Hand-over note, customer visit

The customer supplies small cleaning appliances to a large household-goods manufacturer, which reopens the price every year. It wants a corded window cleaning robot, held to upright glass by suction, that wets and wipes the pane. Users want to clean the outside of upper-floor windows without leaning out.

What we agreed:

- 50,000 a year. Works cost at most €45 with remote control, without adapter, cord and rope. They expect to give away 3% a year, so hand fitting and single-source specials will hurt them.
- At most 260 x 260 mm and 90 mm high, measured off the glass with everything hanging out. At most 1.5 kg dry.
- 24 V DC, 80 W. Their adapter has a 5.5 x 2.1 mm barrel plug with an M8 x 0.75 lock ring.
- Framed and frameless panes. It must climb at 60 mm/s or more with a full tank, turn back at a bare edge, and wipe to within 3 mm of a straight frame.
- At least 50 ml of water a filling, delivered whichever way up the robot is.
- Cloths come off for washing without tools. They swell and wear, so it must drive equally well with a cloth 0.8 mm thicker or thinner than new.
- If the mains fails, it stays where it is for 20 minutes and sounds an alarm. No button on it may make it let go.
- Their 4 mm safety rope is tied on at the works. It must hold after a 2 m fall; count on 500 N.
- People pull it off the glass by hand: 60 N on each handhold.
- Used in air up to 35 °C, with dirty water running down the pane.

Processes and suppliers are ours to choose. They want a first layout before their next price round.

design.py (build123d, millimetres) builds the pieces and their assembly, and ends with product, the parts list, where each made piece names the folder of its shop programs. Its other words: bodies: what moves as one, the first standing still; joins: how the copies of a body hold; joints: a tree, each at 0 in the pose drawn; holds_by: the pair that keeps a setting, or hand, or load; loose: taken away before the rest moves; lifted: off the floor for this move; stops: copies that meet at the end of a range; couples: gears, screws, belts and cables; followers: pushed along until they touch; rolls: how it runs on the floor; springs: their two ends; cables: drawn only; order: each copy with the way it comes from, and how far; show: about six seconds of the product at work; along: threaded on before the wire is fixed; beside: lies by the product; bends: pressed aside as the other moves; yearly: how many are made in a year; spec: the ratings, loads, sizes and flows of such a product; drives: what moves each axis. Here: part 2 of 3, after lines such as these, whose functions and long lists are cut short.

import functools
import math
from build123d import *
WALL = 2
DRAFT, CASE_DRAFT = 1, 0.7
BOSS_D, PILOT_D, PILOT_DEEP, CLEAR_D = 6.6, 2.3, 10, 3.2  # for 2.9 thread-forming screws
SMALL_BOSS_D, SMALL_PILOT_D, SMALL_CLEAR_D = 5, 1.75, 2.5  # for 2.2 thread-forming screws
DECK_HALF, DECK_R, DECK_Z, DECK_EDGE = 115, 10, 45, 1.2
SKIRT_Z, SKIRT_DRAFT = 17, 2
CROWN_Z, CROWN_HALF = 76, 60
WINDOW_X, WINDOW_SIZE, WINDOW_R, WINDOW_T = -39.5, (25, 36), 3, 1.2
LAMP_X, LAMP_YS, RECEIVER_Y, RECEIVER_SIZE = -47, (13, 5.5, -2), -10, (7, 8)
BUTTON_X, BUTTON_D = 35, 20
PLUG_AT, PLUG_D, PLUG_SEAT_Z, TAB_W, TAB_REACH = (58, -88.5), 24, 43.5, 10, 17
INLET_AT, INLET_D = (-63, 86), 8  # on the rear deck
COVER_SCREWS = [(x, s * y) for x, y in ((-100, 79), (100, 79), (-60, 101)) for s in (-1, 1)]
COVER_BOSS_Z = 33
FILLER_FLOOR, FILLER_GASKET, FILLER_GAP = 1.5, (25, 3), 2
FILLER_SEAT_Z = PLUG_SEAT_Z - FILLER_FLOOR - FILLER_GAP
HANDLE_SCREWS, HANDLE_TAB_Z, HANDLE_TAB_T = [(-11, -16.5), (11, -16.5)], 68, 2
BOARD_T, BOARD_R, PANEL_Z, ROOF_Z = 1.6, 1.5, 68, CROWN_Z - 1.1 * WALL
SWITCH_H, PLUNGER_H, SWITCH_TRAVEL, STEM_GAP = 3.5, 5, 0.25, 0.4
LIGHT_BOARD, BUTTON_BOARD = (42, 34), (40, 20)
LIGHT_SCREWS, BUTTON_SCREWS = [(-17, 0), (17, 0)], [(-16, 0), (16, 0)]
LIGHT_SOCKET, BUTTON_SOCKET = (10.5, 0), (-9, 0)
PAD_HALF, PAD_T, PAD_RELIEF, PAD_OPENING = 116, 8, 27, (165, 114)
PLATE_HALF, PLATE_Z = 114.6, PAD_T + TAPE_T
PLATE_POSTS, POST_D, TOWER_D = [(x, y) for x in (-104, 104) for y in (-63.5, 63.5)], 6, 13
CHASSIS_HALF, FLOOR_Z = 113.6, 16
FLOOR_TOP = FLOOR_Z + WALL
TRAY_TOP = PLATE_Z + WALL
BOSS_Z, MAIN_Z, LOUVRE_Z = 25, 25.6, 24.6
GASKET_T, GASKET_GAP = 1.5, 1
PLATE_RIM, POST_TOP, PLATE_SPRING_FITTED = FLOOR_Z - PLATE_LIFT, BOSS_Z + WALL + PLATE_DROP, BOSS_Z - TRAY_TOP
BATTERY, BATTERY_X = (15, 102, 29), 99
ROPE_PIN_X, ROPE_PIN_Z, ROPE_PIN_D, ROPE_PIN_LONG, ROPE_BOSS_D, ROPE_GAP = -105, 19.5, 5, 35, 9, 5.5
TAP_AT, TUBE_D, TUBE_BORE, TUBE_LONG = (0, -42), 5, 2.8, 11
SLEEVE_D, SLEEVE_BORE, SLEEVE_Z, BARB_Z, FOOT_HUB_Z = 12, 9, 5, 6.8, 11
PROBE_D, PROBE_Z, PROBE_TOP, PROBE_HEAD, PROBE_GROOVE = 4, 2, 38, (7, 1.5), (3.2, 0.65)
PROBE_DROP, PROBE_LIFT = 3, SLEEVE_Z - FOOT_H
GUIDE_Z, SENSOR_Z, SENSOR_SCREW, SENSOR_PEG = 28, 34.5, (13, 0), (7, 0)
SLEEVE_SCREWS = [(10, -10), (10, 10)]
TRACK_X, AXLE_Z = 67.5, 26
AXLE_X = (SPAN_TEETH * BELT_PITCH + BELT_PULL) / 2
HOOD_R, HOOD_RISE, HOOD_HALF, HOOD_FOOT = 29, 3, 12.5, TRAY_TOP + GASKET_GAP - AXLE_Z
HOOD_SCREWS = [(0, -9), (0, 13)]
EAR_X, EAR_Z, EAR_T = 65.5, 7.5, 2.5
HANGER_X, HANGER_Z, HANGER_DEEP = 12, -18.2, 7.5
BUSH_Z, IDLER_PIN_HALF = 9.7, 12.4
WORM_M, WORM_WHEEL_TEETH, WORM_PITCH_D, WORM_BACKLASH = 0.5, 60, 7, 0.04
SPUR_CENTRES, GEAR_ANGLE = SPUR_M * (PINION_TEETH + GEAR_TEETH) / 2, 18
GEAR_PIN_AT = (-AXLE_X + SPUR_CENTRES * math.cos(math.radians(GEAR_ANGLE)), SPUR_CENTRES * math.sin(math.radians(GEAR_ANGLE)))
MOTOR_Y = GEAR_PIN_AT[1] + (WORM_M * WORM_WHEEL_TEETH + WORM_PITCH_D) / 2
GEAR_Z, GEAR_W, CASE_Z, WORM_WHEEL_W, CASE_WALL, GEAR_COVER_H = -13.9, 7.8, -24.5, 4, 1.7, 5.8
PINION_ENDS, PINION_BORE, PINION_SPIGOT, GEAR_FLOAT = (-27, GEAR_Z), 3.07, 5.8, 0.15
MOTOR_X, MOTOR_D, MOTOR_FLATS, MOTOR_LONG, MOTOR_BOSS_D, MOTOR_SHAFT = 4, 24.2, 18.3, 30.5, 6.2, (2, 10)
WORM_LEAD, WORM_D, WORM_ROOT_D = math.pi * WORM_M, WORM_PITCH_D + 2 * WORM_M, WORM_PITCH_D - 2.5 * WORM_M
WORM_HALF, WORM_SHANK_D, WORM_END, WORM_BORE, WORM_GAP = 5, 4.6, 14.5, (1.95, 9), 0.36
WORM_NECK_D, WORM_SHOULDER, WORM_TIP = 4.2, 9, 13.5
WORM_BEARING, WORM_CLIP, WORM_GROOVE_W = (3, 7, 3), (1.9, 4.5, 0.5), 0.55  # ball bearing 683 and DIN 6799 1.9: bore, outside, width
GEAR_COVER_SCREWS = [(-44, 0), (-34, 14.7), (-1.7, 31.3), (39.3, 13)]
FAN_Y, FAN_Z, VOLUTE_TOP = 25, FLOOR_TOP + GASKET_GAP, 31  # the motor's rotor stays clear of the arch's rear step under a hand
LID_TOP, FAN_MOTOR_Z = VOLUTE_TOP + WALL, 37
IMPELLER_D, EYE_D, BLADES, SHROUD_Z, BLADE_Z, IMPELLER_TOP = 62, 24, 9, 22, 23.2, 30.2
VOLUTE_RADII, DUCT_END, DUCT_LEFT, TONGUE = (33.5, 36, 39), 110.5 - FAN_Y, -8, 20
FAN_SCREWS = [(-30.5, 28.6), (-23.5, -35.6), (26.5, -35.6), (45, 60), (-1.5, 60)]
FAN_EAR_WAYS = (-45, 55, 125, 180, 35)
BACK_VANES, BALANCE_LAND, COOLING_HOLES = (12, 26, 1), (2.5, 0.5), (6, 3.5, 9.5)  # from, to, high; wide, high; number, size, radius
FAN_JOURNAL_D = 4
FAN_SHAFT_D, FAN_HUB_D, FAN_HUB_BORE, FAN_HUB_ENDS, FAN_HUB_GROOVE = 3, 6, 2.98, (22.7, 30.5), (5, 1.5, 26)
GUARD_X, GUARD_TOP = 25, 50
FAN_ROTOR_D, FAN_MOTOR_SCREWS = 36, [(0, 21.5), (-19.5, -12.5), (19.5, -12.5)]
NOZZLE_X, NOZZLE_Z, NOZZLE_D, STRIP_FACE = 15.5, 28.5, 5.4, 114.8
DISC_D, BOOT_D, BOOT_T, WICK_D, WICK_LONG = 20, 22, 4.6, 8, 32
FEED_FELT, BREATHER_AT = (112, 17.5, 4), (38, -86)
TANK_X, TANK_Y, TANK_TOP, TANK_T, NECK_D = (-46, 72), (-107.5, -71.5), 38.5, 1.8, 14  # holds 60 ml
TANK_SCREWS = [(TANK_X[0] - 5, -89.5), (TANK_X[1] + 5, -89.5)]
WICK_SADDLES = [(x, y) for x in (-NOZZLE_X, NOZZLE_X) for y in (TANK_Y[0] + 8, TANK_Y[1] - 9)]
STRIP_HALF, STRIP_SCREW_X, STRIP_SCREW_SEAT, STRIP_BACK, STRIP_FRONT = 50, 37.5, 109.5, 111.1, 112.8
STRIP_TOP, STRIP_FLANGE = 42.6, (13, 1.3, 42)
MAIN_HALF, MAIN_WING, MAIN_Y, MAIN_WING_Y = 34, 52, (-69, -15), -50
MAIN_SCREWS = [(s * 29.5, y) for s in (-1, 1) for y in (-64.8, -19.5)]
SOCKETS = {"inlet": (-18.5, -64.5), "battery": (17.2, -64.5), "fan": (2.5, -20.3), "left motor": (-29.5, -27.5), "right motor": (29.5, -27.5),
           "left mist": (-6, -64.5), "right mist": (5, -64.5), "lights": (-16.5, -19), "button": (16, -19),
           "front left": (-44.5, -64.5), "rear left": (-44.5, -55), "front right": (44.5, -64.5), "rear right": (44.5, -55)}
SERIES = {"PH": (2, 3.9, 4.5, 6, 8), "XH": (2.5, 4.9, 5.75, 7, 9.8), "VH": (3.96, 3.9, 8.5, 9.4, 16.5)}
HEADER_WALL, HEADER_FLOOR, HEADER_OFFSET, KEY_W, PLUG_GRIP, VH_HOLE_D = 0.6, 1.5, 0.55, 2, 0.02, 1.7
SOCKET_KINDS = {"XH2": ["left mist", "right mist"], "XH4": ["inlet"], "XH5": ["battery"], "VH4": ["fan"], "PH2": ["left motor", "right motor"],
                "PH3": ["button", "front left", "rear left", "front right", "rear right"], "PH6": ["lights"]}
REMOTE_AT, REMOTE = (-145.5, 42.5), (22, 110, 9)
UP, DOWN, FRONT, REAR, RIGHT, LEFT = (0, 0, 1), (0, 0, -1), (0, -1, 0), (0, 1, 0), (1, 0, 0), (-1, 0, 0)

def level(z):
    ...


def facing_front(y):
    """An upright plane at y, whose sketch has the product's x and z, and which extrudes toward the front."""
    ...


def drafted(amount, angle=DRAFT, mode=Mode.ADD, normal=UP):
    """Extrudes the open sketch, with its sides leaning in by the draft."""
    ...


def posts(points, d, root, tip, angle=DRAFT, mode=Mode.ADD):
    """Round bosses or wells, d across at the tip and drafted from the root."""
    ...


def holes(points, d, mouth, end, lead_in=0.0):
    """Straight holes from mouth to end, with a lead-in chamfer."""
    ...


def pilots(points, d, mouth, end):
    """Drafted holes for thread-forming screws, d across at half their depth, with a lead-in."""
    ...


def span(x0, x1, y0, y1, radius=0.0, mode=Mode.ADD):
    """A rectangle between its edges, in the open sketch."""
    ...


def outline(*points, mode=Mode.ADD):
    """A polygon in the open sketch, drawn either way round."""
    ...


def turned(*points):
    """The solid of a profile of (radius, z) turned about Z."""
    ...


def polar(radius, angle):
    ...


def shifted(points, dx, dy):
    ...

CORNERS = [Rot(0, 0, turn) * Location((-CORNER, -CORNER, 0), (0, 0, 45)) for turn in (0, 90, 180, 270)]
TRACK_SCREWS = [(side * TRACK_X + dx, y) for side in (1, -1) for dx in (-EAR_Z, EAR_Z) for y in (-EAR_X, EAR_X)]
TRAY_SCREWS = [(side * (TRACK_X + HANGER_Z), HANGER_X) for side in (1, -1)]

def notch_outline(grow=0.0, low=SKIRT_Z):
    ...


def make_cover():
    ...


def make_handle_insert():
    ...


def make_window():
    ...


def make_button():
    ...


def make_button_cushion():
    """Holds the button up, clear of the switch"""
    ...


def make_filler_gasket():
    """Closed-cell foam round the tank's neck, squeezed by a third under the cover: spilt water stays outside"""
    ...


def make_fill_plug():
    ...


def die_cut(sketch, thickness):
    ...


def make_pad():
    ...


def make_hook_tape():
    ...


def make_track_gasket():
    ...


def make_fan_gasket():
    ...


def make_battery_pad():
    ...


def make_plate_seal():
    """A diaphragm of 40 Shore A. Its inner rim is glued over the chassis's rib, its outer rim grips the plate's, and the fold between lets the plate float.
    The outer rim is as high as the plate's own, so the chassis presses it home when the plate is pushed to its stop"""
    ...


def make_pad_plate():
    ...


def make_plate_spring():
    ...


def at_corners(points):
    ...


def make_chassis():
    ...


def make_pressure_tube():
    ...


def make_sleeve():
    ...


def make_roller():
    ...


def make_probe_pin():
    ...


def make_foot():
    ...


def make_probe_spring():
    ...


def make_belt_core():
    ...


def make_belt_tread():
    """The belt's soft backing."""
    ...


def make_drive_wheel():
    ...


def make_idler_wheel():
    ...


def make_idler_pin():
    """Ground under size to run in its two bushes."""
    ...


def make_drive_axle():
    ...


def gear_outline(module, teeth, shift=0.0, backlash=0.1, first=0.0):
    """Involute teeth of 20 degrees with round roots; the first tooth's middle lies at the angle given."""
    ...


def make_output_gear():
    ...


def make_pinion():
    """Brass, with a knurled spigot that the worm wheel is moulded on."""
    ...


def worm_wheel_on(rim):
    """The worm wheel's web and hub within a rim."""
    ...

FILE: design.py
def make_worm_wheel():
    """Its teeth lean by the worm's lead angle, right hand."""
    bottom, twist = CASE_Z - WORM_WHEEL_W / 2, math.degrees(2 * WORM_WHEEL_W / (WORM_PITCH_D * WORM_WHEEL_TEETH))
    teeth = level(bottom) * gear_outline(WORM_M, WORM_WHEEL_TEETH, 0, WORM_BACKLASH, 180 / WORM_WHEEL_TEETH - twist / 2)
    return worm_wheel_on(Solid.extrude_linear_with_rotation(teeth, (0, 0, bottom), (0, 0, WORM_WHEEL_W), twist))


def make_worm():
    """Single start, right hand, about Z; the bored shank points to +Z. At its other end a ball bearing, between shoulder and clip, takes the thrust both ways."""
    r, root, neck, seat, slot = WORM_D / 2, WORM_ROOT_D / 2, WORM_NECK_D / 2, WORM_BEARING[0] / 2, WORM_CLIP[0] / 2
    slot_from, slot_to = -WORM_SHOULDER - WORM_BEARING[2], -WORM_SHOULDER - WORM_BEARING[2] - WORM_GROOVE_W
    flare = (r + 0.2 - root) * math.tan(math.radians(20))
    with BuildPart(mode=Mode.PRIVATE) as groove:
        with BuildSketch(Plane.XZ):
            outline((root, -WORM_GAP / 2), (r + 0.2, -WORM_GAP / 2 - flare), (r + 0.2, WORM_GAP / 2 + flare), (root, WORM_GAP / 2))
        sweep(path=Edge.make_helix(WORM_LEAD, WORM_LEAD, r), is_frenet=True)
    with BuildPart() as part:
        add(turned((0, -WORM_TIP), (seat - 0.05, -WORM_TIP), (seat - 0.05, slot_to), (slot, slot_to), (slot, slot_from), (seat, slot_from), (seat, -WORM_SHOULDER), (neck, -WORM_SHOULDER), (neck, -WORM_HALF),
                   (r, -WORM_HALF), (r, WORM_HALF), (WORM_SHANK_D / 2, WORM_HALF), (WORM_SHANK_D / 2, WORM_END), (0, WORM_END)).rotate(Axis.Z, 100))
        for turn in range(-4, 4):
            add(Pos(0, 0, turn * WORM_LEAD) * groove.part, mode=Mode.SUBTRACT)
        holes([(0, 0)], WORM_BORE[0], WORM_END, WORM_END - WORM_BORE[1], 0.3)
    return part.part


def hood_outline(radius, foot=HOOD_FOOT):
    """Round about both axles. The roof between is a tangent arch, which leaves the belt's upper run room to bow."""
    end, (x, y) = AXLE_X + radius, polar(radius, 90 - 2 * math.degrees(math.atan(HOOD_RISE / AXLE_X)))
    with BuildSketch() as sketch:
        with BuildLine():
            Polyline((-end, 0), (-end, foot), (end, foot), (end, 0))
            RadiusArc((end, 0), (AXLE_X + x, y), -radius)
            ThreePointArc((AXLE_X + x, y), (0, radius + HOOD_RISE), (-AXLE_X - x, y))
            RadiusArc((-AXLE_X - x, y), (-end, 0), -radius)
        make_face()
    return sketch.sketch


def half_hood(side):
    """Half of the hood over a belt, on the +Z or -Z side of the seam, with its gasket foot and ears."""
    back, inside, end = side * HOOD_HALF, side * (HOOD_HALF - WALL), AXLE_X + HOOD_R
    with BuildPart() as part:
        with BuildSketch(level(back)):
            add(hood_outline(HOOD_R))
            span(-end - 2, end + 2, HOOD_FOOT, HOOD_FOOT + WALL)
        drafted(-back, CASE_DRAFT)
        with BuildSketch(level(inside)):
            for way in (-1, 1):
                span(way * (end - 1), way * (EAR_X + 3.8), BOSS_Z - AXLE_Z - 0.03, BOSS_Z - AXLE_Z + EAR_T + 0.03)
        drafted(side * 4 - inside, 0.5)
        with BuildSketch(level(back)):
            for way in (-1, 1):
                span(way * (end - 1), way * (EAR_X + 3.8), BOSS_Z - AXLE_Z - 0.03, BOSS_Z - AXLE_Z + EAR_T + 0.03)
                outline((way * (end - 2), 1), (way * (EAR_X + 3), 1), (way * (end - 3.5), 11))
        extrude(amount=inside - back)
        with BuildSketch(level(back)):
            span(-end - 2, end + 2, HOOD_FOOT, HOOD_FOOT + WALL)
        drafted(side * 2)
        with BuildSketch(level(0)):
            add(hood_outline(HOOD_R - WALL, HOOD_FOOT - 2))
        drafted(inside, CASE_DRAFT, Mode.SUBTRACT)
        with BuildSketch(facing_front(5)):
            with GridLocations(2 * EAR_X, 0, 2, 1), Locations((0, side * EAR_Z)):
                Circle(CLEAR_D / 2)
        extrude(amount=8, mode=Mode.SUBTRACT)
    return part.part


def make_outer_shell():
    seats, inside = [(-AXLE_X, 0), (AXLE_X, 0)], HOOD_HALF - WALL
    with BuildPart() as part:
        add(half_hood(1))
        with BuildSketch():  # rebate for the lap
            add(hood_outline(HOOD_R - 1.1, HOOD_FOOT - 2))
        drafted(1.4, mode=Mode.SUBTRACT)
        posts(seats, 10.4, inside, BUSH_Z)
        posts(seats, 10.4, HOOD_HALF, HOOD_HALF + 1.9)
        holes(seats, 6.94, BUSH_Z, BUSH_Z + 3, 0.3)
        posts(HOOD_SCREWS, 9, inside, 0, 0.6)
        posts(HOOD_SCREWS, 6, HOOD_HALF + 2, WALL, 0.6, Mode.SUBTRACT)
        holes(HOOD_SCREWS, CLEAR_D, 0, WALL)
    return part.part


def gear_room(grow=0.0):
    """The outline round both wheels and the worm; grown, it takes in the worm's bearing too."""
    with BuildSketch() as sketch:
        with Locations((-AXLE_X, 0)):
            Circle(12.9 + grow)
        with Locations(GEAR_PIN_AT):
            Circle(16.1 + grow)
        span(GEAR_PIN_AT[0] - WORM_HALF - 0.3 - grow, MOTOR_X - CASE_WALL + grow, GEAR_PIN_AT[1] + 5, MOTOR_Y + WORM_D / 2 + 0.6 + grow, 1 + grow)
        if grow:
            span(GEAR_PIN_AT[0] - WORM_TIP - 0.5 - grow, GEAR_PIN_AT[0], MOTOR_Y - WORM_BEARING[1] / 2 - grow, MOTOR_Y + WORM_BEARING[1] / 2 + grow, 2.5)
            span(-50, 0, HOOD_FOOT + 0.2, HOOD_FOOT - 5, mode=Mode.SUBTRACT)
    return sketch.sketch


def motor_room(grow=0.0):
    span(MOTOR_X - 0.15 - grow, MOTOR_X + MOTOR_LONG + 0.15 + grow, MOTOR_Y - MOTOR_D / 2 - 0.15 - grow, MOTOR_Y + MOTOR_D / 2 + 0.15 + grow, 0.3 + grow)


def motor_section(grow=0.0):
    with BuildSketch() as sketch:
        Circle(MOTOR_D / 2 + grow)
        Rectangle(2 * MOTOR_D, MOTOR_FLATS + 2 * grow, mode=Mode.INTERSECT)
    return sketch.sketch


def motor_plane(x):
    return Plane((x, MOTOR_Y, CASE_Z), x_dir=(0, 1, 0), z_dir=(1, 0, 0))


def worm_place():
    return motor_plane(GEAR_PIN_AT[0]).location


def worm_bearing_seat():
    """Shell and cover close on the outer ring, and shoulders hold it both ways. The worm's own room beside it is hollowed into the cover's floor."""
    room, end = WORM_D / 2 + 0.4, WORM_HALF + 0.5
    r, way, front, back = WORM_BEARING[1] / 2, WORM_BEARING[1] / 2 - 0.6, -WORM_SHOULDER + 0.02, -WORM_SHOULDER - WORM_BEARING[2] - 0.02
    return worm_place() * turned((0, end), (room, end), (room, -end), (way, -end), (way, front), (r, front), (r, back), (way, back), (way, -WORM_TIP - 0.5), (0, -WORM_TIP - 0.5))


def motor_ways():
    """Round seats for the motor's two bosses, and a slot for its terminals."""
    with BuildPart() as part:
        with BuildSketch(motor_plane(MOTOR_X - 2.2)):
            Circle(MOTOR_BOSS_D / 2 + 0.05)
        extrude(amount=2.6)
        with BuildSketch(motor_plane(MOTOR_X + MOTOR_LONG - 0.5)):
            Circle(MOTOR_BOSS_D / 2 + 0.05)
            SlotOverall(12, 3)
        extrude(amount=2.6)
    return part.part


def hanger_pilot(side=-1):
    """The drafted hole for the screw that comes up through the tray."""
    return Solid.make_cone(PILOT_D / 2 + 0.05, PILOT_D / 2 - 0.05, HANGER_DEEP, Plane((HANGER_X, HOOD_FOOT, -side * HANGER_Z), z_dir=(0, 1, 0)))


@functools.cache
def make_right_inner_shell():
    inside, plate = WALL - HOOD_HALF, -HOOD_HALF
    with BuildPart() as part:
        add(half_hood(-1))
        with BuildSketch():  # lap over the seam
            add(hood_outline(HOOD_R - 1.2, HOOD_FOOT + 0.1))
            add(hood_outline(HOOD_R - WALL, HOOD_FOOT - 2), mode=Mode.SUBTRACT)
        extrude(amount=1.2)
        posts(HOOD_SCREWS, BOSS_D, inside, 0)
        pilots(HOOD_SCREWS, PILOT_D, 0, inside)
        # Gear case and motor cradle
        with BuildSketch(level(plate)):
            motor_room(CASE_WALL + 0.2)
            with Locations(GEAR_COVER_SCREWS[2]):
                Circle(BOSS_D / 2 + 0.2)
        extrude(amount=WALL)
        with BuildSketch(level(plate)):
            add(gear_room(CASE_WALL + 0.1))
        drafted(CASE_Z - plate, CASE_DRAFT)
        with BuildSketch(level(plate)):
            motor_room(CASE_WALL + 0.1)
        drafted(CASE_Z - plate, CASE_DRAFT)
        posts(GEAR_COVER_SCREWS, BOSS_D, plate, CASE_Z, CASE_DRAFT)
        with BuildSketch(level(CASE_Z)):
            add(gear_room())
            motor_room()
        drafted(plate - CASE_Z, CASE_DRAFT, Mode.SUBTRACT)
        with BuildSketch(level(plate)):
            with Locations((MOTOR_X + 6, MOTOR_Y), (MOTOR_X + MOTOR_LONG - 6, MOTOR_Y)):
                Rectangle(1.4, MOTOR_D + 1)
        extrude(amount=CASE_Z + MOTOR_FLATS / 2 - plate)
        add([motor_ways(), worm_bearing_seat()], mode=Mode.SUBTRACT)
        with BuildSketch(level(inside + 0.2)):  # cores out the block under the bearing
            span(GEAR_PIN_AT[0] - WORM_TIP - 0.3, GEAR_PIN_AT[0] - WORM_HALF - 2.4, MOTOR_Y - 1.8, MOTOR_Y + 3.4, 1)
        drafted(CASE_Z + WORM_BEARING[1] / 2 + CASE_WALL - inside, mode=Mode.SUBTRACT)
        pilots(GEAR_COVER_SCREWS, PILOT_D, CASE_Z, plate)
        # Hanger for the middle of the tray
        with BuildSketch(level(plate)):
            span(HANGER_X - 3.1, HANGER_X + 3.1, HOOD_FOOT, HOOD_FOOT + HANGER_DEEP + 1.3)
        drafted(HANGER_Z - 3.1 - plate)
        add(hanger_pilot(), mode=Mode.SUBTRACT)
        posts([(HANGER_X, HOOD_FOOT + 4.4)], 3.2, inside, HANGER_Z + 2.8, mode=Mode.SUBTRACT)
        # Seats of the bushes and the gear pin
        posts([(-AXLE_X, 0)], 12.6, inside, -BUSH_Z)
        posts([(-AXLE_X, 0)], 12.6, plate, -BUSH_Z - 4)
        holes([(-AXLE_X, 0)], 8.94, -BUSH_Z, -BUSH_Z - 4, 0.3)
        posts([(AXLE_X, 0)], 10.4, inside, -BUSH_Z)
        posts([(AXLE_X, 0)], 10.4, plate, plate - 1.9)
        holes([(AXLE_X, 0)], 6.94, -BUSH_Z, -BUSH_Z - 3, 0.3)
        posts([GEAR_PIN_AT], 5.6, plate, PINION_ENDS[1] + GEAR_FLOAT)
        holes([GEAR_PIN_AT], 3.02, PINION_ENDS[1] + GEAR_FLOAT, inside - 0.9, 0.3)
    return part.part


@functools.cache
def make_right_gear_cover():
    top = CASE_Z - GEAR_COVER_H
    with BuildPart(mode=Mode.PRIVATE) as hood:
        with BuildSketch(level(CASE_Z)):
            motor_room(CASE_WALL)
        drafted(-MOTOR_D)
        with BuildSketch(motor_plane(0)):
            add(motor_section(CASE_WALL))
        extrude(amount=50, mode=Mode.INTERSECT)
    with BuildPart(mode=Mode.PRIVATE) as cradle:
        with BuildSketch(level(CASE_Z)):
            motor_room()
        drafted(-MOTOR_D, 0.6)
        with BuildSketch(motor_plane(0)):
            add(motor_section())
        extrude(amount=50, mode=Mode.INTERSECT)
    with BuildPart() as part:
        with BuildSketch(level(CASE_Z)):
            add(gear_room(CASE_WALL))
        drafted(-GEAR_COVER_H)
        add(hood.part)
        posts(GEAR_COVER_SCREWS, BOSS_D, CASE_Z, top)
        with BuildSketch(level(CASE_Z)):
            add(gear_room())
        drafted(CASE_WALL - GEAR_COVER_H, mode=Mode.SUBTRACT)
        add(cradle.part, mode=Mode.SUBTRACT)
        add([motor_ways(), worm_bearing_seat()], mode=Mode.SUBTRACT)
        posts(GEAR_COVER_SCREWS, CLEAR_D, CASE_Z, top, mode=Mode.SUBTRACT)
        posts([GEAR_PIN_AT], 6, top + CASE_WALL, PINION_ENDS[0] - GEAR_FLOAT)
        holes([GEAR_PIN_AT], 3.05, PINION_ENDS[0] - GEAR_FLOAT, top + 0.8, 0.3)
    return part.part


def make_left_inner_shell():
    with BuildPart() as part:
        add(make_right_inner_shell())
        mirror(about=Plane.XY, mode=Mode.REPLACE)
    return part.part


def make_left_gear_cover():
    with BuildPart() as part:
        add(make_right_gear_cover())
        mirror(about=Plane.XY, mode=Mode.REPLACE)
    return part.part


# ---------------------------------------------------------------- fan

def volute_outline(grow=0.0, end=DUCT_END):
    """A spiral of two half circles that opens into a duct toward the rear."""
    start, middle, widest = (radius + grow for radius in VOLUTE_RADII)
    centre, radius, left = (start - middle) / 2, (start + middle) / 2, DUCT_LEFT - grow
    tongue = (TONGUE - grow, math.sqrt(radius ** 2 - (TONGUE - grow - centre) ** 2))
    with BuildSketch() as sketch:
        with BuildLine():
            ThreePointArc(tongue, (centre, radius), (-middle, 0))
            ThreePointArc((-middle, 0), ((widest - middle) / 2, -(widest + middle) / 2), (widest, 0))
            Polyline((widest, 0), (widest, end), (left, end), (left, DUCT_END - 4 - 0.3 * grow), (tongue[0], 38 - 0.3 * grow), tongue)
        make_face()
    return sketch.sketch


def fan_ears():
    for at, way in zip(FAN_SCREWS, FAN_EAR_WAYS):
        with Locations(Location(at, way)):
            span(-3.6, 5.2, -3.8, 3.8, 3.5)
            span(0, 5.2, -3.8, 3.8)


def make_fan_housing():
    with BuildPart() as part:
        with BuildSketch(level(VOLUTE_TOP)):
            add(volute_outline(WALL))
        drafted(FAN_Z - VOLUTE_TOP)
        with BuildSketch(level(VOLUTE_TOP)):
            fan_ears()
        extrude(amount=-WALL)
        with BuildSketch(level(VOLUTE_TOP)):
            add(volute_outline(0, DUCT_END + 2))
        drafted(FAN_Z + WALL - VOLUTE_TOP, mode=Mode.SUBTRACT)
        holes([(0, 0)], EYE_D + 3.6, FAN_Z, FAN_Z + WALL, 0.4)
        holes(FAN_SCREWS, CLEAR_D, VOLUTE_TOP, VOLUTE_TOP - WALL)
    return part.part


def make_fan_lid():
    with BuildPart() as part:
        with BuildSketch(level(VOLUTE_TOP)):
            add(volute_outline(WALL))
            fan_ears()
        extrude(amount=WALL)
        with BuildSketch(level(VOLUTE_TOP)):  # spigot that locates it in the volute
            add(volute_outline(-0.2))
            add(volute_outline(-1.2, DUCT_END + 2), mode=Mode.SUBTRACT)
        extrude(amount=-0.8)
        posts(FAN_MOTOR_SCREWS, SMALL_BOSS_D, LID_TOP, FAN_MOTOR_Z)
        pilots(FAN_MOTOR_SCREWS, SMALL_PILOT_D, FAN_MOTOR_Z, VOLUTE_TOP)
        with BuildSketch(level(LID_TOP)):  # guards that keep the track motors' wires off the rotor
            with GridLocations(2 * GUARD_X, 0, 2, 1):
                Rectangle(1.7, 20)
        drafted(GUARD_TOP - LID_TOP, CASE_DRAFT)
        posts([(0, 0)], 13.6, LID_TOP, LID_TOP + 1)
        holes([(0, 0)], 10.1, LID_TOP + 1, VOLUTE_TOP, 0.4)
        holes(FAN_SCREWS, CLEAR_D, VOLUTE_TOP, LID_TOP)
        # The motor's cooling air is drawn down through these, under its bracket
        count, d, radius = COOLING_HOLES
        holes([polar(radius, 360 * k / count) for k in range(count)], d, LID_TOP, VOLUTE_TOP, 0.3)
    return part.part


def make_impeller_hub():
    """Knurled and grooved for the moulding, and reamed 0.02 tight for the shaft."""
    r, bore, (low, top), (groove_d, groove_w, groove_z) = FAN_HUB_D / 2, FAN_HUB_BORE / 2, FAN_HUB_ENDS, FAN_HUB_GROOVE
    return turned((bore, low), (r, low), (r, groove_z), (groove_d / 2, groove_z), (groove_d / 2, groove_z + groove_w), (r, groove_z + groove_w), (r, top), (bore + 0.3, top), (bore, top - 0.3))


def make_impeller():
    """Back plate, hub and backward-curved blades. Low vanes on the plate's back pump the motor's cooling air; the land at its rim is milled to balance it."""
    (vane_from, vane_to, vane_high), (land, land_high) = BACK_VANES, BALANCE_LAND
    back = IMPELLER_TOP - vane_high
    plate, eye, tip = back - 1.4, EYE_D / 2 + 1.4, IMPELLER_D / 2 - 0.8
    with BuildSketch(mode=Mode.PRIVATE) as blade:
        with BuildLine() as line:
            ThreePointArc(polar(eye + 0.6, 0), polar((eye + tip) / 2, -42), polar(tip, -72))
        SlotArc(line.wire(), 1.2)
    with BuildPart() as part:
        with BuildSketch(level(back)):
            Circle(IMPELLER_D / 2)
        extrude(amount=plate - back)
        with BuildSketch(level(back)):
            Circle(FAN_HUB_D / 2 + 2.6)
            with PolarLocations((vane_from + vane_to) / 2, BLADES):
                SlotOverall(vane_to - vane_from, 1.2)
        extrude(amount=vane_high)
        with BuildSketch(level(back)):
            Circle(IMPELLER_D / 2)
            Circle(IMPELLER_D / 2 - land, mode=Mode.SUBTRACT)
        extrude(amount=land_high)
        with BuildSketch(level(plate)):
            with PolarLocations(0, BLADES):
                add(blade.sketch)
        drafted(BLADE_Z - plate, 0.8)
        add(turned((0, plate), (5.8, plate), (4.8, plate - 1.5), (4.6, BLADE_Z), (0, BLADE_Z)))
        holes([(0, 0)], FAN_HUB_BORE + 0.5, IMPELLER_TOP, BLADE_Z)
        add(make_impeller_hub(), mode=Mode.SUBTRACT)
    return part.part


def make_shroud():
    """Its eye runs in the housing's inlet; the raised ring fits between the blades without play, and centres it for the weld."""
    eye = EYE_D / 2
    with BuildPart() as part:
        add(turned((eye, FAN_Z + 0.5), (eye + 1.2, FAN_Z + 0.5), (eye + 1.3, SHROUD_Z), (IMPELLER_D / 2, SHROUD_Z), (IMPELLER_D / 2, BLADE_Z), (eye + 1.46, BLADE_Z), (eye + 1.44, BLADE_Z + 0.4), (eye + 1.2, BLADE_Z + 0.6), (eye + 0.5, BLADE_Z + 0.6), (eye + 0.05, BLADE_Z)))
    return part.part


# ---------------------------------------------------------------- spray

def tank_outline(grow=0.0):
    span(TANK_X[0] - grow, TANK_X[1] + grow, TANK_Y[0] - grow, TANK_Y[1] + grow, 2.5 + grow)


def make_tank():
    floor, nozzles = FLOOR_TOP + TANK_T, [(-NOZZLE_X, NOZZLE_Z), (NOZZLE_X, NOZZLE_Z)]
    with BuildPart() as part:
        with BuildSketch(level(TANK_TOP)):
            tank_outline()
        drafted(FLOOR_TOP - TANK_TOP, 0.6)
        with BuildSketch(facing_front(TANK_Y[0])):  # flat seat for the boots
            span(-STRIP_SCREW_X - 2, STRIP_SCREW_X + 2, FLOOR_TOP, TANK_TOP)
        extrude(amount=-1.5)
        with BuildSketch(level(TANK_TOP)):
            tank_outline(-WALL)
        drafted(floor - TANK_TOP, 0.6, Mode.SUBTRACT)
        # Columns for the strip's screws, and saddles for the wicks
        with BuildSketch(level(floor)):
            with Locations((-STRIP_SCREW_X, TANK_Y[0] + 3.6), (STRIP_SCREW_X, TANK_Y[0] + 3.6)):
                RectangleRounded(4.4, 5.6, 1)
        drafted(NOZZLE_Z + 2.4 - floor, 0.6)
        with BuildSketch(level(floor)):
            with Locations(*WICK_SADDLES):
                Rectangle(WICK_D + 4, 1.5)
        drafted(NOZZLE_Z - floor)
        with BuildSketch(facing_front(TANK_Y[1] - 5)):
            with Locations(*nozzles):
                Circle(WICK_D / 2 - 0.15)
        extrude(amount=28, mode=Mode.SUBTRACT)
        with BuildSketch(facing_front(TANK_Y[0])):
            with Locations(*nozzles):
                Circle(WICK_D / 2 + 1.5)
        extrude(amount=-3, mode=Mode.SUBTRACT)
        with BuildSketch(facing_front(TANK_Y[0])):
            with GridLocations(2 * STRIP_SCREW_X, 0, 2, 1), Locations((0, NOZZLE_Z)):
                Circle(SMALL_PILOT_D / 2)
        extrude(amount=-5, mode=Mode.SUBTRACT)
    return part.part


def make_tank_lid():
    top = TANK_TOP + TANK_T
    with BuildPart() as part:
        with BuildSketch(level(TANK_TOP)):
            tank_outline()
            span(TANK_SCREWS[0][0] - 4, TANK_SCREWS[1][0] + 4, TANK_SCREWS[0][1] - 4, TANK_SCREWS[0][1] + 4, 3.9)
        extrude(amount=top - TANK_TOP)
        with BuildSketch(level(TANK_TOP)):  # tongue that locates the weld
            span(TANK_X[0] + 2.1, TANK_X[1] - 2.1, TANK_Y[0] + 2.1, TANK_Y[1] - 2.1, 1.6)
            span(TANK_X[0] + 3.3, TANK_X[1] - 3.3, TANK_Y[0] + 3.3, TANK_Y[1] - 3.3, 0.6, Mode.SUBTRACT)
        extrude(amount=-1.5)
        with BuildSketch(level(TANK_TOP)):  # fingers that hold the wicks in their saddles
            with Locations(*WICK_SADDLES):
                Rectangle(5, 1.4)
        drafted(NOZZLE_Z + WICK_D / 2 - 0.4 - TANK_TOP)
        holes([PLUG_AT], FILLER_GASKET[0] + 0.6, top, FILLER_SEAT_Z)
        posts([PLUG_AT], NECK_D + 4, FILLER_SEAT_Z, PLUG_SEAT_Z - 0.1)
        posts([PLUG_AT], NECK_D, PLUG_SEAT_Z, TANK_TOP, 0.5, Mode.SUBTRACT)
        holes(TANK_SCREWS, CLEAR_D, top, TANK_TOP)
        holes([BREATHER_AT], 2, top, TANK_TOP)
    return part.part


def make_feed_felt():
    """Lies along the tank's rear wall, and wets both wicks whichever end of the tank is down"""
    with BuildSketch() as sketch:
        RectangleRounded(*FEED_FELT[:2], 2)
    return die_cut(sketch.sketch, FEED_FELT[2])


def make_nozzle_strip():
    """X and Y are the product's x and z; Z points to the front."""
    nozzles, screws = [(-NOZZLE_X, NOZZLE_Z), (NOZZLE_X, NOZZLE_Z)], [(-STRIP_SCREW_X, NOZZLE_Z), (STRIP_SCREW_X, NOZZLE_Z)]
    tank, low, (flange, flange_t, flange_half) = -TANK_Y[0], FLOOR_Z + 0.1, STRIP_FLANGE
    with BuildPart() as part:
        with BuildSketch(level(STRIP_BACK)):
            span(-STRIP_HALF, STRIP_HALF, low, STRIP_TOP)
        extrude(amount=STRIP_FRONT - STRIP_BACK)
        with BuildSketch(level(STRIP_FRONT)):
            notch_outline(-0.2, SKIRT_Z - 0.4)
            with Locations(*shifted(nozzles, 0, 2)):
                SlotCenterToCenter(4, NOZZLE_D, rotation=90, mode=Mode.SUBTRACT)
        drafted(STRIP_FACE - STRIP_FRONT, 2)
        with BuildSketch(level(STRIP_FACE)):  # two lines along its face
            with Locations((0, 20), (0, 24.4)):
                Rectangle(2 * STRIP_HALF, 1)
        extrude(amount=-0.5, mode=Mode.SUBTRACT)
        # Flanges over and under the tank make it a channel, stiff enough to squeeze the boots
        with BuildSketch(level(STRIP_BACK)):
            span(-flange_half, flange_half, low, low + flange_t)
            span(-flange_half, flange_half, STRIP_TOP - flange_t, STRIP_TOP)
        drafted(-flange, CASE_DRAFT)
        with BuildSketch(level(STRIP_BACK)):
            for x, _ in screws:
                span(x - 0.7, x + 0.7, low + flange_t / 2, STRIP_TOP - flange_t / 2)
        drafted(tank + 0.4 - STRIP_BACK)
        # Seats for the boots with a gap for the wires, and screw wells
        with BuildSketch(level(STRIP_BACK)):
            with Locations(*nozzles):
                Circle(BOOT_D / 2 + 1.3)
                Circle(BOOT_D / 2 + 0.1, mode=Mode.SUBTRACT)
                with GridLocations(0, BOOT_D, 1, 2):
                    Rectangle(15, 7, mode=Mode.SUBTRACT)
        extrude(amount=-2.8)
        posts(screws, 7.4, STRIP_BACK, tank)
        posts(screws, 4.6, STRIP_FRONT, STRIP_SCREW_SEAT, mode=Mode.SUBTRACT)
        holes(screws, SMALL_CLEAR_D, tank, STRIP_FRONT)
        holes(nozzles, NOZZLE_D, STRIP_BACK, STRIP_FRONT)
    return part.part


# ---------------------------------------------------------------- boards

def main_board_outline():
    (front, rear), wing = MAIN_Y, MAIN_WING_Y
    return [(-MAIN_WING, front), (MAIN_WING, front), (MAIN_WING, wing), (MAIN_HALF, wing), (MAIN_HALF, rear), (-MAIN_HALF, rear), (-MAIN_HALF, wing), (-MAIN_WING, wing)]

def bare_board(corners, screws, hole_d):
    with BuildPart() as part:
        with BuildSketch() as sketch:
            outline(*corners)
            fillet(sketch.vertices(), BOARD_R)
        extrude(amount=BOARD_T)
        holes(screws, hole_d, 0, BOARD_T)
    return part.part


def corners_of(width, depth):
    return [(-width / 2, -depth / 2), (width / 2, -depth / 2), (width / 2, depth / 2), (-width / 2, depth / 2)]


def make_main_board():
    with BuildPart() as part:
        add(bare_board(main_board_outline(), MAIN_SCREWS, CLEAR_D))
        with BuildSketch():  # for the stout pins of the fan's header
            with Locations(SOCKETS["fan"]), GridLocations(SERIES["VH"][0], 0, 4, 1):
                Circle(VH_HOLE_D / 2)
        extrude(amount=BOARD_T, mode=Mode.SUBTRACT)
    return part.part


def make_light_board():
    return bare_board(corners_of(*LIGHT_BOARD), LIGHT_SCREWS, SMALL_CLEAR_D)


def make_button_board():
    return bare_board(corners_of(*BUTTON_BOARD), BUTTON_SCREWS, SMALL_CLEAR_D)


# ---------------------------------------------------------------- bought parts

def tapping_screw(d, long, flange=0):
    head, high = 1.9 * d, 0.83 * d
    with BuildPart() as part:
        add(turned((0, -long), (0.1 * d, -long), (d / 2, 0.8 * d - long), (d / 2, 0), (head / 2, 0), (head / 2, 0.55 * high), (head / 3, high), (0, high)))
        if flange:
            add(turned((0, 0), (flange / 2, 0), (flange / 2, 0.8), (0, 0.8)))
        with BuildSketch(level(high)):
            Rectangle(d, d / 4)
            Rectangle(d / 4, d)
        extrude(amount=-high / 2, mode=Mode.SUBTRACT)
    return part.part


def dowel_profile(d, long):
    return [(0, 0), (0.4 * d, 0), (d / 2, 0.1 * d), (d / 2, long - 0.1 * d), (0.4 * d, long), (0, long)]


def dowel(d, long):
    return turned(*dowel_profile(d, long))


def bush(bore, outer, long):
    return turned((bore / 2 + 0.01, 0), (outer / 2 - 0.3, 0), (outer / 2, 0.3), (outer / 2, long - 0.3), (outer / 2 - 0.3, long), (bore / 2 + 0.01, long))


def e_clip(groove, outside, thick):
    with BuildPart() as part:
        with BuildSketch():
            Circle(outside / 2)
            Circle(groove / 2, mode=Mode.SUBTRACT)
            span(0, outside, -0.42 * groove, 0.42 * groove, mode=Mode.SUBTRACT)
        extrude(amount=thick)
    return part.part


def make_worm_bearing():
    """The outer ring, with balls and shields."""
    _, outside, wide = WORM_BEARING
    r, ring, shield = outside / 2, outside / 2 - 0.65, WORM_NECK_D / 2 + 0.1
    return turned((ring, 0), (r, 0), (r, wide), (ring, wide), (ring, wide - 0.3), (shield, wide - 0.3), (shield, 0.3), (ring, 0.3))


def make_worm_bearing_ring():
    bore, _, wide = WORM_BEARING
    return turned((bore / 2, 0), (WORM_NECK_D / 2 + 0.05, 0), (WORM_NECK_D / 2 + 0.05, wide), (bore / 2, wide))


def make_edge_sensor():
    with BuildPart() as part:
        with BuildSketch(level(SENSOR_Z)):
            span(-2.5, 9.5, -5.4, 5.4)
            span(-3, 4.5, -2.5, 2.5, mode=Mode.SUBTRACT)
        extrude(amount=4)
        with BuildSketch(level(SENSOR_Z)):
            span(8, 16, -3, 3, 1.5)
        extrude(amount=WALL)
        holes([SENSOR_SCREW], SMALL_CLEAR_D, SENSOR_Z, SENSOR_Z + WALL)
        holes([SENSOR_PEG], 1.7, SENSOR_Z, SENSOR_Z + WALL)
    return part.part


def make_track_motor():
    """Along Z, its face at 0 and its shaft toward -Z."""
    with BuildPart() as part:
        with BuildSketch():
            add(motor_section())
        extrude(amount=MOTOR_LONG)
        add(turned((0, -1.5), (MOTOR_BOSS_D / 2, -1.5), (MOTOR_BOSS_D / 2, MOTOR_LONG + 2), (0, MOTOR_LONG + 2)))
        with BuildSketch(level(MOTOR_LONG)):
            with GridLocations(9, 0, 2, 1):
                Rectangle(0.5, 2)
        extrude(amount=3.5)
        holes([(0, 0)], MOTOR_SHAFT[0] + 0.05, -1.5, MOTOR_LONG + 0.5)
    return part.part


def make_track_rotor():
    return turned((0, -MOTOR_SHAFT[1]), (MOTOR_SHAFT[0] / 2 - 0.2, -MOTOR_SHAFT[1]), (MOTOR_SHAFT[0] / 2, 0.2 - MOTOR_SHAFT[1]), (MOTOR_SHAFT[0] / 2, MOTOR_LONG + 0.4), (0, MOTOR_LONG + 0.4))


def make_fan_stator():
    """Three-eared bracket, bearing tube and wound core."""
    with BuildPart() as part:
        with BuildSketch(level(FAN_MOTOR_Z)):
            Circle(15)
            span(-22.5, 22.5, -17, -8, 2)
            span(-4, 4, 0, 25, 2)
        extrude(amount=1.5)
        add(turned((0, VOLUTE_TOP), (5, VOLUTE_TOP), (5, FAN_MOTOR_Z + 12.5), (0, FAN_MOTOR_Z + 12.5)))
        with BuildSketch(level(FAN_MOTOR_Z + 4.5)):
            Circle(8)
            with PolarLocations(10, 9):
                Rectangle(8, 4.6)
        extrude(amount=7)
        holes(FAN_MOTOR_SCREWS, SMALL_CLEAR_D, FAN_MOTOR_Z, FAN_MOTOR_Z + 1.5)
        holes([(0, 0)], FAN_JOURNAL_D + 0.05, VOLUTE_TOP, FAN_MOTOR_Z + 12.5)
    return part.part


def make_fan_driver():
    top = FAN_MOTOR_Z + 2.5
    with BuildPart() as part:
        with BuildSketch(level(FAN_MOTOR_Z + 1.5)):
            span(-23.5, 23.5, -7, 17, 2)
            span(-13.5, 13.5, -37, 0, 1)
            Circle(5, mode=Mode.SUBTRACT)
        extrude(amount=1)
        with BuildSketch(level(top)):
            span(3, 9, -30, -24)
            span(-8, -3, -29, -23)
            span(-5, 5, -36.5, -32)
        extrude(amount=1.6)
    return part.part


def make_fan_rotor():
    """The impeller's hub is pressed on up to the shaft's shoulder."""
    r, low, top = FAN_ROTOR_D / 2, FAN_MOTOR_Z + 3.5, FAN_MOTOR_Z + 14.5
    with BuildPart() as part:
        add(turned((r, low), (r, top - 1), (r - 1, top), (5, top), (5, top + 1.2), (FAN_SHAFT_D / 2, top + 1.2), (FAN_SHAFT_D / 2, top + 2.5), (0, top + 2.5), (0, BLADE_Z), (FAN_SHAFT_D / 2, BLADE_Z),
                   (FAN_SHAFT_D / 2, FAN_HUB_ENDS[1]), (FAN_JOURNAL_D / 2, FAN_HUB_ENDS[1]), (FAN_JOURNAL_D / 2, top - 1.9), (4, top - 1.9), (4, top - 1), (r - 3, top - 1), (r - 3, low)))
    return part.part


def make_mist_disc():
    return turned((0.5, 2), (DISC_D / 2, 2), (DISC_D / 2, 2.6), (4, 2.6), (4, 2.2), (0.5, 2.2))


def make_disc_boot():
    r = BOOT_D / 2
    return turned((7, 0), (r - 1.5, 0), (r, 1), (r, BOOT_T - 1), (r - 1.5, BOOT_T), (7, BOOT_T), (7, 2.6), (DISC_D / 2, 2.6), (DISC_D / 2, 2), (7, 2))


def make_wick():
    return turned((0, 0), (WICK_D / 2, 0), (WICK_D / 2, WICK_LONG), (0, WICK_LONG))


def make_breather():
    return turned((0, 0), (4, 0), (4, 0.3), (0, 0.3))


def make_battery():
    """Four 14500 cells, two on two, in a shrink sleeve."""
    with BuildPart() as part:
        with BuildSketch(facing_front(0)):
            with Locations((0, BATTERY[2] / 2)):
                RectangleRounded(BATTERY[0], BATTERY[2], 5)
        extrude(amount=BATTERY[1] / 2, both=True)
    return part.part


def make_inlet():
    """For a 5.5 x 2.1 barrel plug with an M8 x 0.75 lock ring; its shoulder lies at 0."""
    return turned((0, -12), (5, -12), (5, -1.5), (5.5, -1.5), (5.5, 0), (INLET_D / 2, 0), (INLET_D / 2, 7.2), (INLET_D / 2 - 0.4, 7.6), (2.85, 7.6), (2.85, -2), (1, -2), (1, 6), (0, 6.5))


def make_inlet_nut():
    with BuildPart() as part:
        with BuildSketch():
            RegularPolygon(5, 6, major_radius=False)
            Circle(INLET_D / 2, mode=Mode.SUBTRACT)
        extrude(amount=2.5)
    return part.part


def make_lamp():
    """A 3 mm LED on its spacer."""
    top = CROWN_Z + 0.5 - PANEL_Z
    with BuildPart() as part:
        add(turned((0, 0), (2, 0), (2, top - 4.4), (1.55, top - 4.4), (1.55, top), (0, top)))
        fillet(part.edges().sort_by(Axis.Z)[-1], 1)
    return part.part


def block(width, depth, high):
    with BuildPart() as part:
        with BuildSketch():
            RectangleRounded(width, depth, 0.4)
        extrude(amount=high)
    return part.part


def make_switch():
    with BuildPart() as part:
        add(block(6, 6, SWITCH_H))
        holes([(0, 0)], 3.6, SWITCH_H, 1.5 - SWITCH_TRAVEL)
    return part.part


def make_plunger():
    return turned((0, 1.5), (1.75, 1.5), (1.75, PLUNGER_H), (0, PLUNGER_H))


def make_pressure_sensor():
    with BuildPart() as part:
        add(block(7, 7, 3.5))
        posts([(0, 0)], 3.1, 3.5, 7.5)
        holes([(0, 0)], 1.2, 7.5, 2)
    return part.part


def connector_outline(kind, inset=0.0):
    """The plan of a connector such as PH3, about the middle of its pins; inset, it is the plug's nose with its key."""
    pitch, ends, depth = SERIES[kind[:2]][:3]
    with BuildSketch() as sketch:
        with Locations((0, -HEADER_OFFSET)):
            Rectangle((int(kind[2]) - 1) * pitch + ends - 2 * inset, depth - 2 * inset)
        span(-KEY_W / 2, KEY_W / 2, 0, -HEADER_OFFSET - depth / 2)
    return sketch.sketch


def make_plug(kind):
    """The crimp housing at a lead's end."""
    high, mated = SERIES[kind[:2]][3:]
    with BuildPart() as part:
        with BuildSketch(level(HEADER_FLOOR)):
            add(connector_outline(kind, HEADER_WALL))
        extrude(amount=high - HEADER_FLOOR)
        with BuildSketch(level(high)):
            add(connector_outline(kind))
        extrude(amount=mated - high)
    return part.part


def make_header(kind):
    high = SERIES[kind[:2]][3]
    with BuildPart() as part:
        with BuildSketch():
            add(connector_outline(kind))
        extrude(amount=high)
        with BuildSketch(level(HEADER_FLOOR)):
            add(connector_outline(kind, HEADER_WALL + PLUG_GRIP))
        extrude(amount=high, mode=Mode.SUBTRACT)
    return part.part


def remote_keys():
    with BuildSketch() as sketch:
        with Locations((0, 38.5)):
            SlotOverall(10, 5.6)
        with Locations((0, 9.5)), GridLocations(9.4, 37, 2, 2):
            SlotOverall(7.4, 5.6)
        with Locations((0, 10)):
            RectangleRounded(18.5, 22, 6)
    return sketch.sketch


def make_remote_keypad():
    with BuildPart() as part:
        with BuildSketch(level(REMOTE[2] - WALL)):
            span(1.5 - REMOTE[0] / 2, REMOTE[0] / 2 - 1.5, -14, 44)
        extrude(amount=0.8)
        with BuildSketch(level(REMOTE[2] - WALL)):
            add(remote_keys())
        extrude(amount=WALL + 0.8)
        with BuildSketch(level(REMOTE[2] + 0.8)):  # the centre key within the four arrows
            with Locations((0, 10)):
                RectangleRounded(9, 10.5, 3.5)
                RectangleRounded(7.6, 9.1, 2.8, mode=Mode.SUBTRACT)
        extrude(amount=-0.7, mode=Mode.SUBTRACT)
    return part.part


def make_remote_case():
    with BuildPart() as part:
        with BuildSketch():
            RectangleRounded(*REMOTE[:2], 1.5)
        extrude(amount=REMOTE[2])
        fillet(part.edges().filter_by(Plane.XY), 0.8)
        add(make_remote_keypad(), mode=Mode.SUBTRACT)
    return part.part


# ---------------------------------------------------------------- places

SIDES = {"right": 1, "left": -1}
MOTOR_AT = (TRACK_X + CASE_Z, AXLE_Z + MOTOR_Y)
WORM_BEARING_Y = GEAR_PIN_AT[0] - WORM_SHOULDER - WORM_BEARING[2]
FAN = Location((0, FAN_Y, 0))
BUTTON = Location((BUTTON_X, 0, 0))
BOARD_TOP = MAIN_Z + BOARD_T


def track(side, x=0.0, y=0.0, z=0.0):
    """A place in the right (1) or left (-1) track unit; z counts outward."""
    return Plane((side * TRACK_X, 0, AXLE_Z), x_dir=REAR, z_dir=RIGHT).location * Location((x, y, side * z))


def outward(side, x=0.0, y=0.0, z=0.0, turn=0.0, back=False):
    """The same, with the piece's Z pointing outward, or back inward."""
    return track(side, x, y, z) * Rot(0, 0, turn) * Rot(0, 180 * ((side < 0) != back), 0)


def along_motor(side, y):
    return Plane((side * MOTOR_AT[0], y, MOTOR_AT[1]), x_dir=UP, z_dir=REAR).location


def forward(x, y, z):
    return Location((x, y, z), (90, 0, 0))


def disc_place(side):
    """The boot is squeezed equally between tank and strip."""
    return forward(side * NOZZLE_X, (TANK_Y[0] - STRIP_BACK + BOOT_T) / 2, NOZZLE_Z)


def from_above(points, z):
    return [Location((x, y, z)) for x, y in points]


def from_below(points, z):
    return [Location((x, y, z), (180, 0, 0)) for x, y in points]


SCREWS = {
    "track": from_above(TRACK_SCREWS, BOSS_Z + EAR_T),
    "hood": [outward(side, x, y, WALL) for side in SIDES.values() for x, y in HOOD_SCREWS],
    "tray": from_below(TRAY_SCREWS, PLATE_Z),
    "tank": from_above(TANK_SCREWS, TANK_TOP + TANK_T),
    "main": from_above(MAIN_SCREWS, BOARD_TOP),
    "cover": from_below(COVER_SCREWS, COVER_BOSS_Z - WALL)}
LONG_SCREWS = {
    "gear": [outward(side, x, y, CASE_Z - GEAR_COVER_H, back=True) for side in SIDES.values() for x, y in GEAR_COVER_SCREWS],
    "fan": from_above(shifted(FAN_SCREWS, 0, FAN_Y), LID_TOP)}
SMALL_SCREWS = {
    "fan motor": from_above(shifted(FAN_MOTOR_SCREWS, 0, FAN_Y), FAN_MOTOR_Z + 1.5),
    "sleeve": from_above(at_corners(SLEEVE_SCREWS), BOSS_Z + WALL),
    "sensor": from_above(at_corners([SENSOR_SCREW]), SENSOR_Z + WALL),
    "strip": [forward(side * STRIP_SCREW_X, -STRIP_SCREW_SEAT, NOZZLE_Z) for side in SIDES.values()],
    "handle": from_below(HANDLE_SCREWS + [(-x, -y) for x, y in HANDLE_SCREWS], HANDLE_TAB_Z - HANDLE_TAB_T),
    "panel": from_below(shifted(LIGHT_SCREWS, WINDOW_X, 0) + shifted(BUTTON_SCREWS, BUTTON_X, 0), PANEL_Z - BOARD_T)}


CONNECTORS = {kind: [Location((*SOCKETS[name], BOARD_TOP), (0, 0, 90 * ("motor" in name))) for name in names] for kind, names in SOCKET_KINDS.items()}
CONNECTORS["PH3"].append(Location((BUTTON_X + BUTTON_SOCKET[0], 0, PANEL_Z - BOARD_T), (180, 0, 90)))
CONNECTORS["PH6"].append(Location((WINDOW_X + LIGHT_SOCKET[0], 0, PANEL_Z - BOARD_T), (180, 0, 90)))


def every(piece, places):
    return [place * piece for place in places]


def both(piece, place):
    return [place(side) * piece for side in SIDES.values()]


if __name__ == "__main__":
    lamp, small_bush = make_lamp(), bush(4, 7, 3)
    assembly = Compound(children=[
        Location() * make_chassis(),  # Chassis-1
        Location() * make_cover(),  # Cover-1
        *every(make_handle_insert(), [Rot(0, 0, 0), Rot(0, 0, 180)]),  # Handle insert
        Location((WINDOW_X, 0, CROWN_Z - WINDOW_T)) * make_window(),  # Window-1
        BUTTON * make_button(),  # Button-1
        Location((BUTTON_X, 0, PANEL_Z + SWITCH_H - 0.8)) * make_button_cushion(),  # Button cushion-1
        Location(PLUG_AT) * make_fill_plug(),  # Fill plug-1
        Location((*INLET_AT, DECK_Z - WALL)) * make_inlet(),  # DC inlet-1
        Location((*INLET_AT, DECK_Z), (0, 0, 10)) * make_inlet_nut(),  # Inlet nut-1
        Location((WINDOW_X, 0, PANEL_Z - BOARD_T)) * make_light_board(),  # Light board-1
        Location((LAMP_X, LAMP_YS[0], PANEL_Z)) * lamp,  # Blue lamp-1
        Location((LAMP_X, LAMP_YS[1], PANEL_Z)) * lamp,  # Red lamp-1
        Location((LAMP_X, LAMP_YS[2], PANEL_Z)) * lamp,  # Green lamp-1
        Location((LAMP_X, RECEIVER_Y, PANEL_Z)) * block(*RECEIVER_SIZE, CROWN_Z - PANEL_Z),  # Receiver-1
        Location((BUTTON_X, 0, PANEL_Z - BOARD_T)) * make_button_board(),  # Button board-1
        Location((BUTTON_X, 0, PANEL_Z)) * make_switch(),  # Switch-1
        Location((BUTTON_X, 0, PANEL_Z)) * make_plunger(),  # Switch plunger-1
        Location() * make_pad_plate(),  # Pad plate-1
        Location() * make_plate_seal(),  # Plate seal-1
        *every(make_plate_spring(), from_above(PLATE_POSTS, TRAY_TOP)),  # Plate spring
        *every(tapping_screw(2.9, 9.5, flange=9), from_above(PLATE_POSTS, POST_TOP)),  # Plate screw
        Location((0, 0, PAD_T)) * make_hook_tape(),  # Hook tape-1
        Location() * make_pad(),  # Pad-1
        *every(make_sleeve(), CORNERS),  # Sleeve
        *every(make_roller(), CORNERS),  # Roller
        *every(make_foot(), CORNERS),  # Foot
        *every(make_probe_pin(), CORNERS),  # Probe pin
        *every(make_probe_spring(), [place * Pos(0, 0, FOOT_HUB_Z) for place in CORNERS]),  # Probe spring
        *every(e_clip(PROBE_GROOVE[0], 7, 0.6), [place * Pos(0, 0, GUIDE_Z + PROBE_DROP) for place in CORNERS]),  # Probe clip
        *every(make_edge_sensor(), CORNERS),  # Edge sensor
        track(1) * make_right_inner_shell(),  # Right inner shell-1
        track(-1) * make_left_inner_shell(),  # Left inner shell-1
        track(1) * make_right_gear_cover(),  # Right gear cover-1
        track(-1) * make_left_gear_cover(),  # Left gear cover-1
        *both(make_outer_shell(), outward),  # Outer shell
        *both(make_track_gasket(), lambda side: Location((side * TRACK_X, 0, TRAY_TOP))),  # Track gasket
        *both(make_belt_core(), track),  # Belt core
        *both(make_belt_tread(), track),  # Belt tread
        *both(make_drive_wheel(), lambda side: outward(side, -AXLE_X)),  # Drive wheel
        *both(make_idler_wheel(), lambda side: outward(side, AXLE_X, back=True)),  # Idler wheel
        *both(make_drive_axle(), lambda side: outward(side, -AXLE_X)),  # Drive axle
        *both(make_idler_pin(), lambda side: outward(side, AXLE_X, 0, -IDLER_PIN_HALF)),  # Idler pin
        *both(bush(6, 9, 4), lambda side: outward(side, -AXLE_X, 0, -BUSH_Z, back=True)),  # Axle bush
        *[outward(side, x, 0, way * BUSH_Z, back=way < 0) * small_bush for side in SIDES.values() for x, way in ((AXLE_X, -1), (AXLE_X, 1), (-AXLE_X, 1))],  # Small bush
        *both(make_output_gear(), lambda side: outward(side, -AXLE_X)),  # Output gear
        *both(make_worm_wheel(), lambda side: outward(side, *GEAR_PIN_AT, turn=GEAR_ANGLE)),  # Worm wheel
        *both(make_pinion(), lambda side: outward(side, *GEAR_PIN_AT, turn=GEAR_ANGLE)),  # Pinion
        *both(dowel(3, 18), lambda side: outward(side, *GEAR_PIN_AT, WALL - HOOD_HALF - 0.9, back=True)),  # Gear pin
        *both(make_worm(), lambda side: along_motor(side, GEAR_PIN_AT[0])),  # Worm
        *both(make_worm_bearing(), lambda side: along_motor(side, WORM_BEARING_Y)),  # Worm bearing
        *both(make_worm_bearing_ring(), lambda side: along_motor(side, WORM_BEARING_Y)),  # Worm bearing ring
        *both(e_clip(*WORM_CLIP), lambda side: along_motor(side, WORM_BEARING_Y - WORM_CLIP[2])),  # Worm clip
        *both(make_track_motor(), lambda side: along_motor(side, MOTOR_X)),  # Track motor
        *both(make_track_rotor(), lambda side: along_motor(side, MOTOR_X)),  # Track rotor
        Location((0, FAN_Y, FAN_Z - GASKET_T)) * make_fan_gasket(),  # Fan gasket-1
        FAN * make_fan_housing(),  # Fan housing-1
        FAN * make_fan_lid(),  # Fan lid-1
        FAN * make_impeller_hub(),  # Impeller hub-1
        FAN * make_impeller(),  # Impeller-1
        FAN * make_shroud(),  # Shroud-1
        FAN * make_fan_stator(),  # Fan stator-1
        FAN * make_fan_driver(),  # Fan driver-1
        FAN * make_fan_rotor(),  # Fan rotor-1
        Location() * make_tank(),  # Tank-1
        Location() * make_tank_lid(),  # Tank lid-1
        Location((*PLUG_AT, FILLER_SEAT_Z)) * make_filler_gasket(),  # Filler gasket-1
        Location((*BREATHER_AT, TANK_TOP + TANK_T)) * make_breather(),  # Breather-1
        forward(sum(TANK_X) / 2, TANK_Y[1] - WALL - 0.2, FLOOR_TOP + TANK_T + FEED_FELT[1] / 2) * make_feed_felt(),  # Feed felt-1
        forward(0, 0, 0) * make_nozzle_strip(),  # Nozzle strip-1
        *both(make_mist_disc(), disc_place),  # Mist disc
        *both(make_disc_boot(), disc_place),  # Disc boot
        *both(make_wick(), lambda side: disc_place(side) * Pos(0, 0, 2 - WICK_LONG)),  # Wick
        Location((0, 0, MAIN_Z)) * make_main_board(),  # Main board-1
        Location((*TAP_AT, MAIN_Z), (180, 0, 0)) * make_pressure_sensor(),  # Pressure sensor-1
        Location((*TAP_AT, TRAY_TOP)) * make_pressure_tube(),  # Pressure tube-1
        *every(make_header("XH2"), CONNECTORS["XH2"]),  # XH2 header
        *every(make_plug("XH2"), CONNECTORS["XH2"]),  # XH2 plug
        *every(make_header("XH4"), CONNECTORS["XH4"]),  # XH4 header
        *every(make_plug("XH4"), CONNECTORS["XH4"]),  # XH4 plug
        *every(make_header("XH5"), CONNECTORS["XH5"]),  # XH5 header
        *every(make_plug("XH5"), CONNECTORS["XH5"]),  # XH5 plug
        *every(make_header("VH4"), CONNECTORS["VH4"]),  # VH4 header
        *every(make_plug("VH4"), CONNECTORS["VH4"]),  # VH4 plug
        *every(make_header("PH2"), CONNECTORS["PH2"]),  # PH2 header
        *every(make_plug("PH2"), CONNECTORS["PH2"]),  # PH2 plug
        *every(make_header("PH3"), CONNECTORS["PH3"]),  # PH3 header
        *every(make_plug("PH3"), CONNECTORS["PH3"]),  # PH3 plug
        *every(make_header("PH6"), CONNECTORS["PH6"]),  # PH6 header
        *every(make_plug("PH6"), CONNECTORS["PH6"]),  # PH6 plug
        Location((BATTERY_X, 0, FLOOR_TOP)) * make_battery(),  # Battery-1
        Location((BATTERY_X, 0, FLOOR_TOP + BATTERY[2])) * make_battery_pad(),  # Battery pad-1
        Location((ROPE_PIN_X, 0, ROPE_PIN_Z)) * dowel(ROPE_PIN_D, ROPE_PIN_LONG),  # Rope pin-1
        *every(tapping_screw(2.9, 9.5), sum(SCREWS.values(), [])),  # Screw
        *every(tapping_screw(2.9, 13), sum(LONG_SCREWS.values(), [])),  # Long screw
        *every(tapping_screw(2.2, 6.5), sum(SMALL_SCREWS.values(), [])),  # Small screw
        Location(REMOTE_AT) * make_remote_case(),  # Remote case-1
        Location(REMOTE_AT) * make_remote_keypad(),  # Remote keypad-1
    ])


# ---------------------------------------------------------------- product

def made(material, finish, *names, **more):
    return {name: {"folder": name.lower().replace(" ", "_"), "material": material, "finish": finish, **more} for name in names}


def bought(name, finish, material, grams, **more):
    return {"bought": name, "finish": finish, "material": material, "grams": grams, **more}


def copies(name, *numbers):
    return [f"{name}-{n}" for n in numbers]


def screws(kind):
    """The names of the screws of one kind."""
    for name, table in (("Screw", SCREWS), ("Long screw", LONG_SCREWS), ("Small screw", SMALL_SCREWS)):
        kinds = [key for key, places in table.items() for _ in places]
        if kind in table:
            return [f"{name}-{n}" for n, key in enumerate(kinds, 1) if key == kind]


def put(names, way, travel, **more):
    return {"put": [names] if isinstance(names, str) else names, "from": way, "travel": travel, **more}


def group(name, first, *steps):
    return {"group": name, "steps": [{"put": [first] if isinstance(first, str) else first}, *steps]}


def lead(d, colours, *points, wide=4, row=0):
    """A lead that is fast to the frame: one core for each colour, in rows of so many side by side, through the points."""
    ways = [(Vector(b) - Vector(a)).normalized() for a, b in zip(points[:1] + points[:-1], points[1:] + points[-1:])]
    across = [next(way for way in ways if abs(way.Z) < 0.99).cross(Vector(UP)).normalized()]
    for way in ways[1:]:
        across.append((across[-1] - way * way.dot(across[-1])).normalized())
    rounded, colours = lambda vector: [round(v, 2) for v in vector], colours.split()
    wide = min(wide, len(colours))
    return [{"d": d, "finish": f"{colour} plastic",
             "through": [["frame", rounded(Vector(point) + (side * (n % wide - (wide - 1) / 2) + side.cross(way) * (row + n // wide)) * d), rounded(way)] for point, way, side in zip(points, ways, across)]}
            for n, colour in enumerate(colours)]
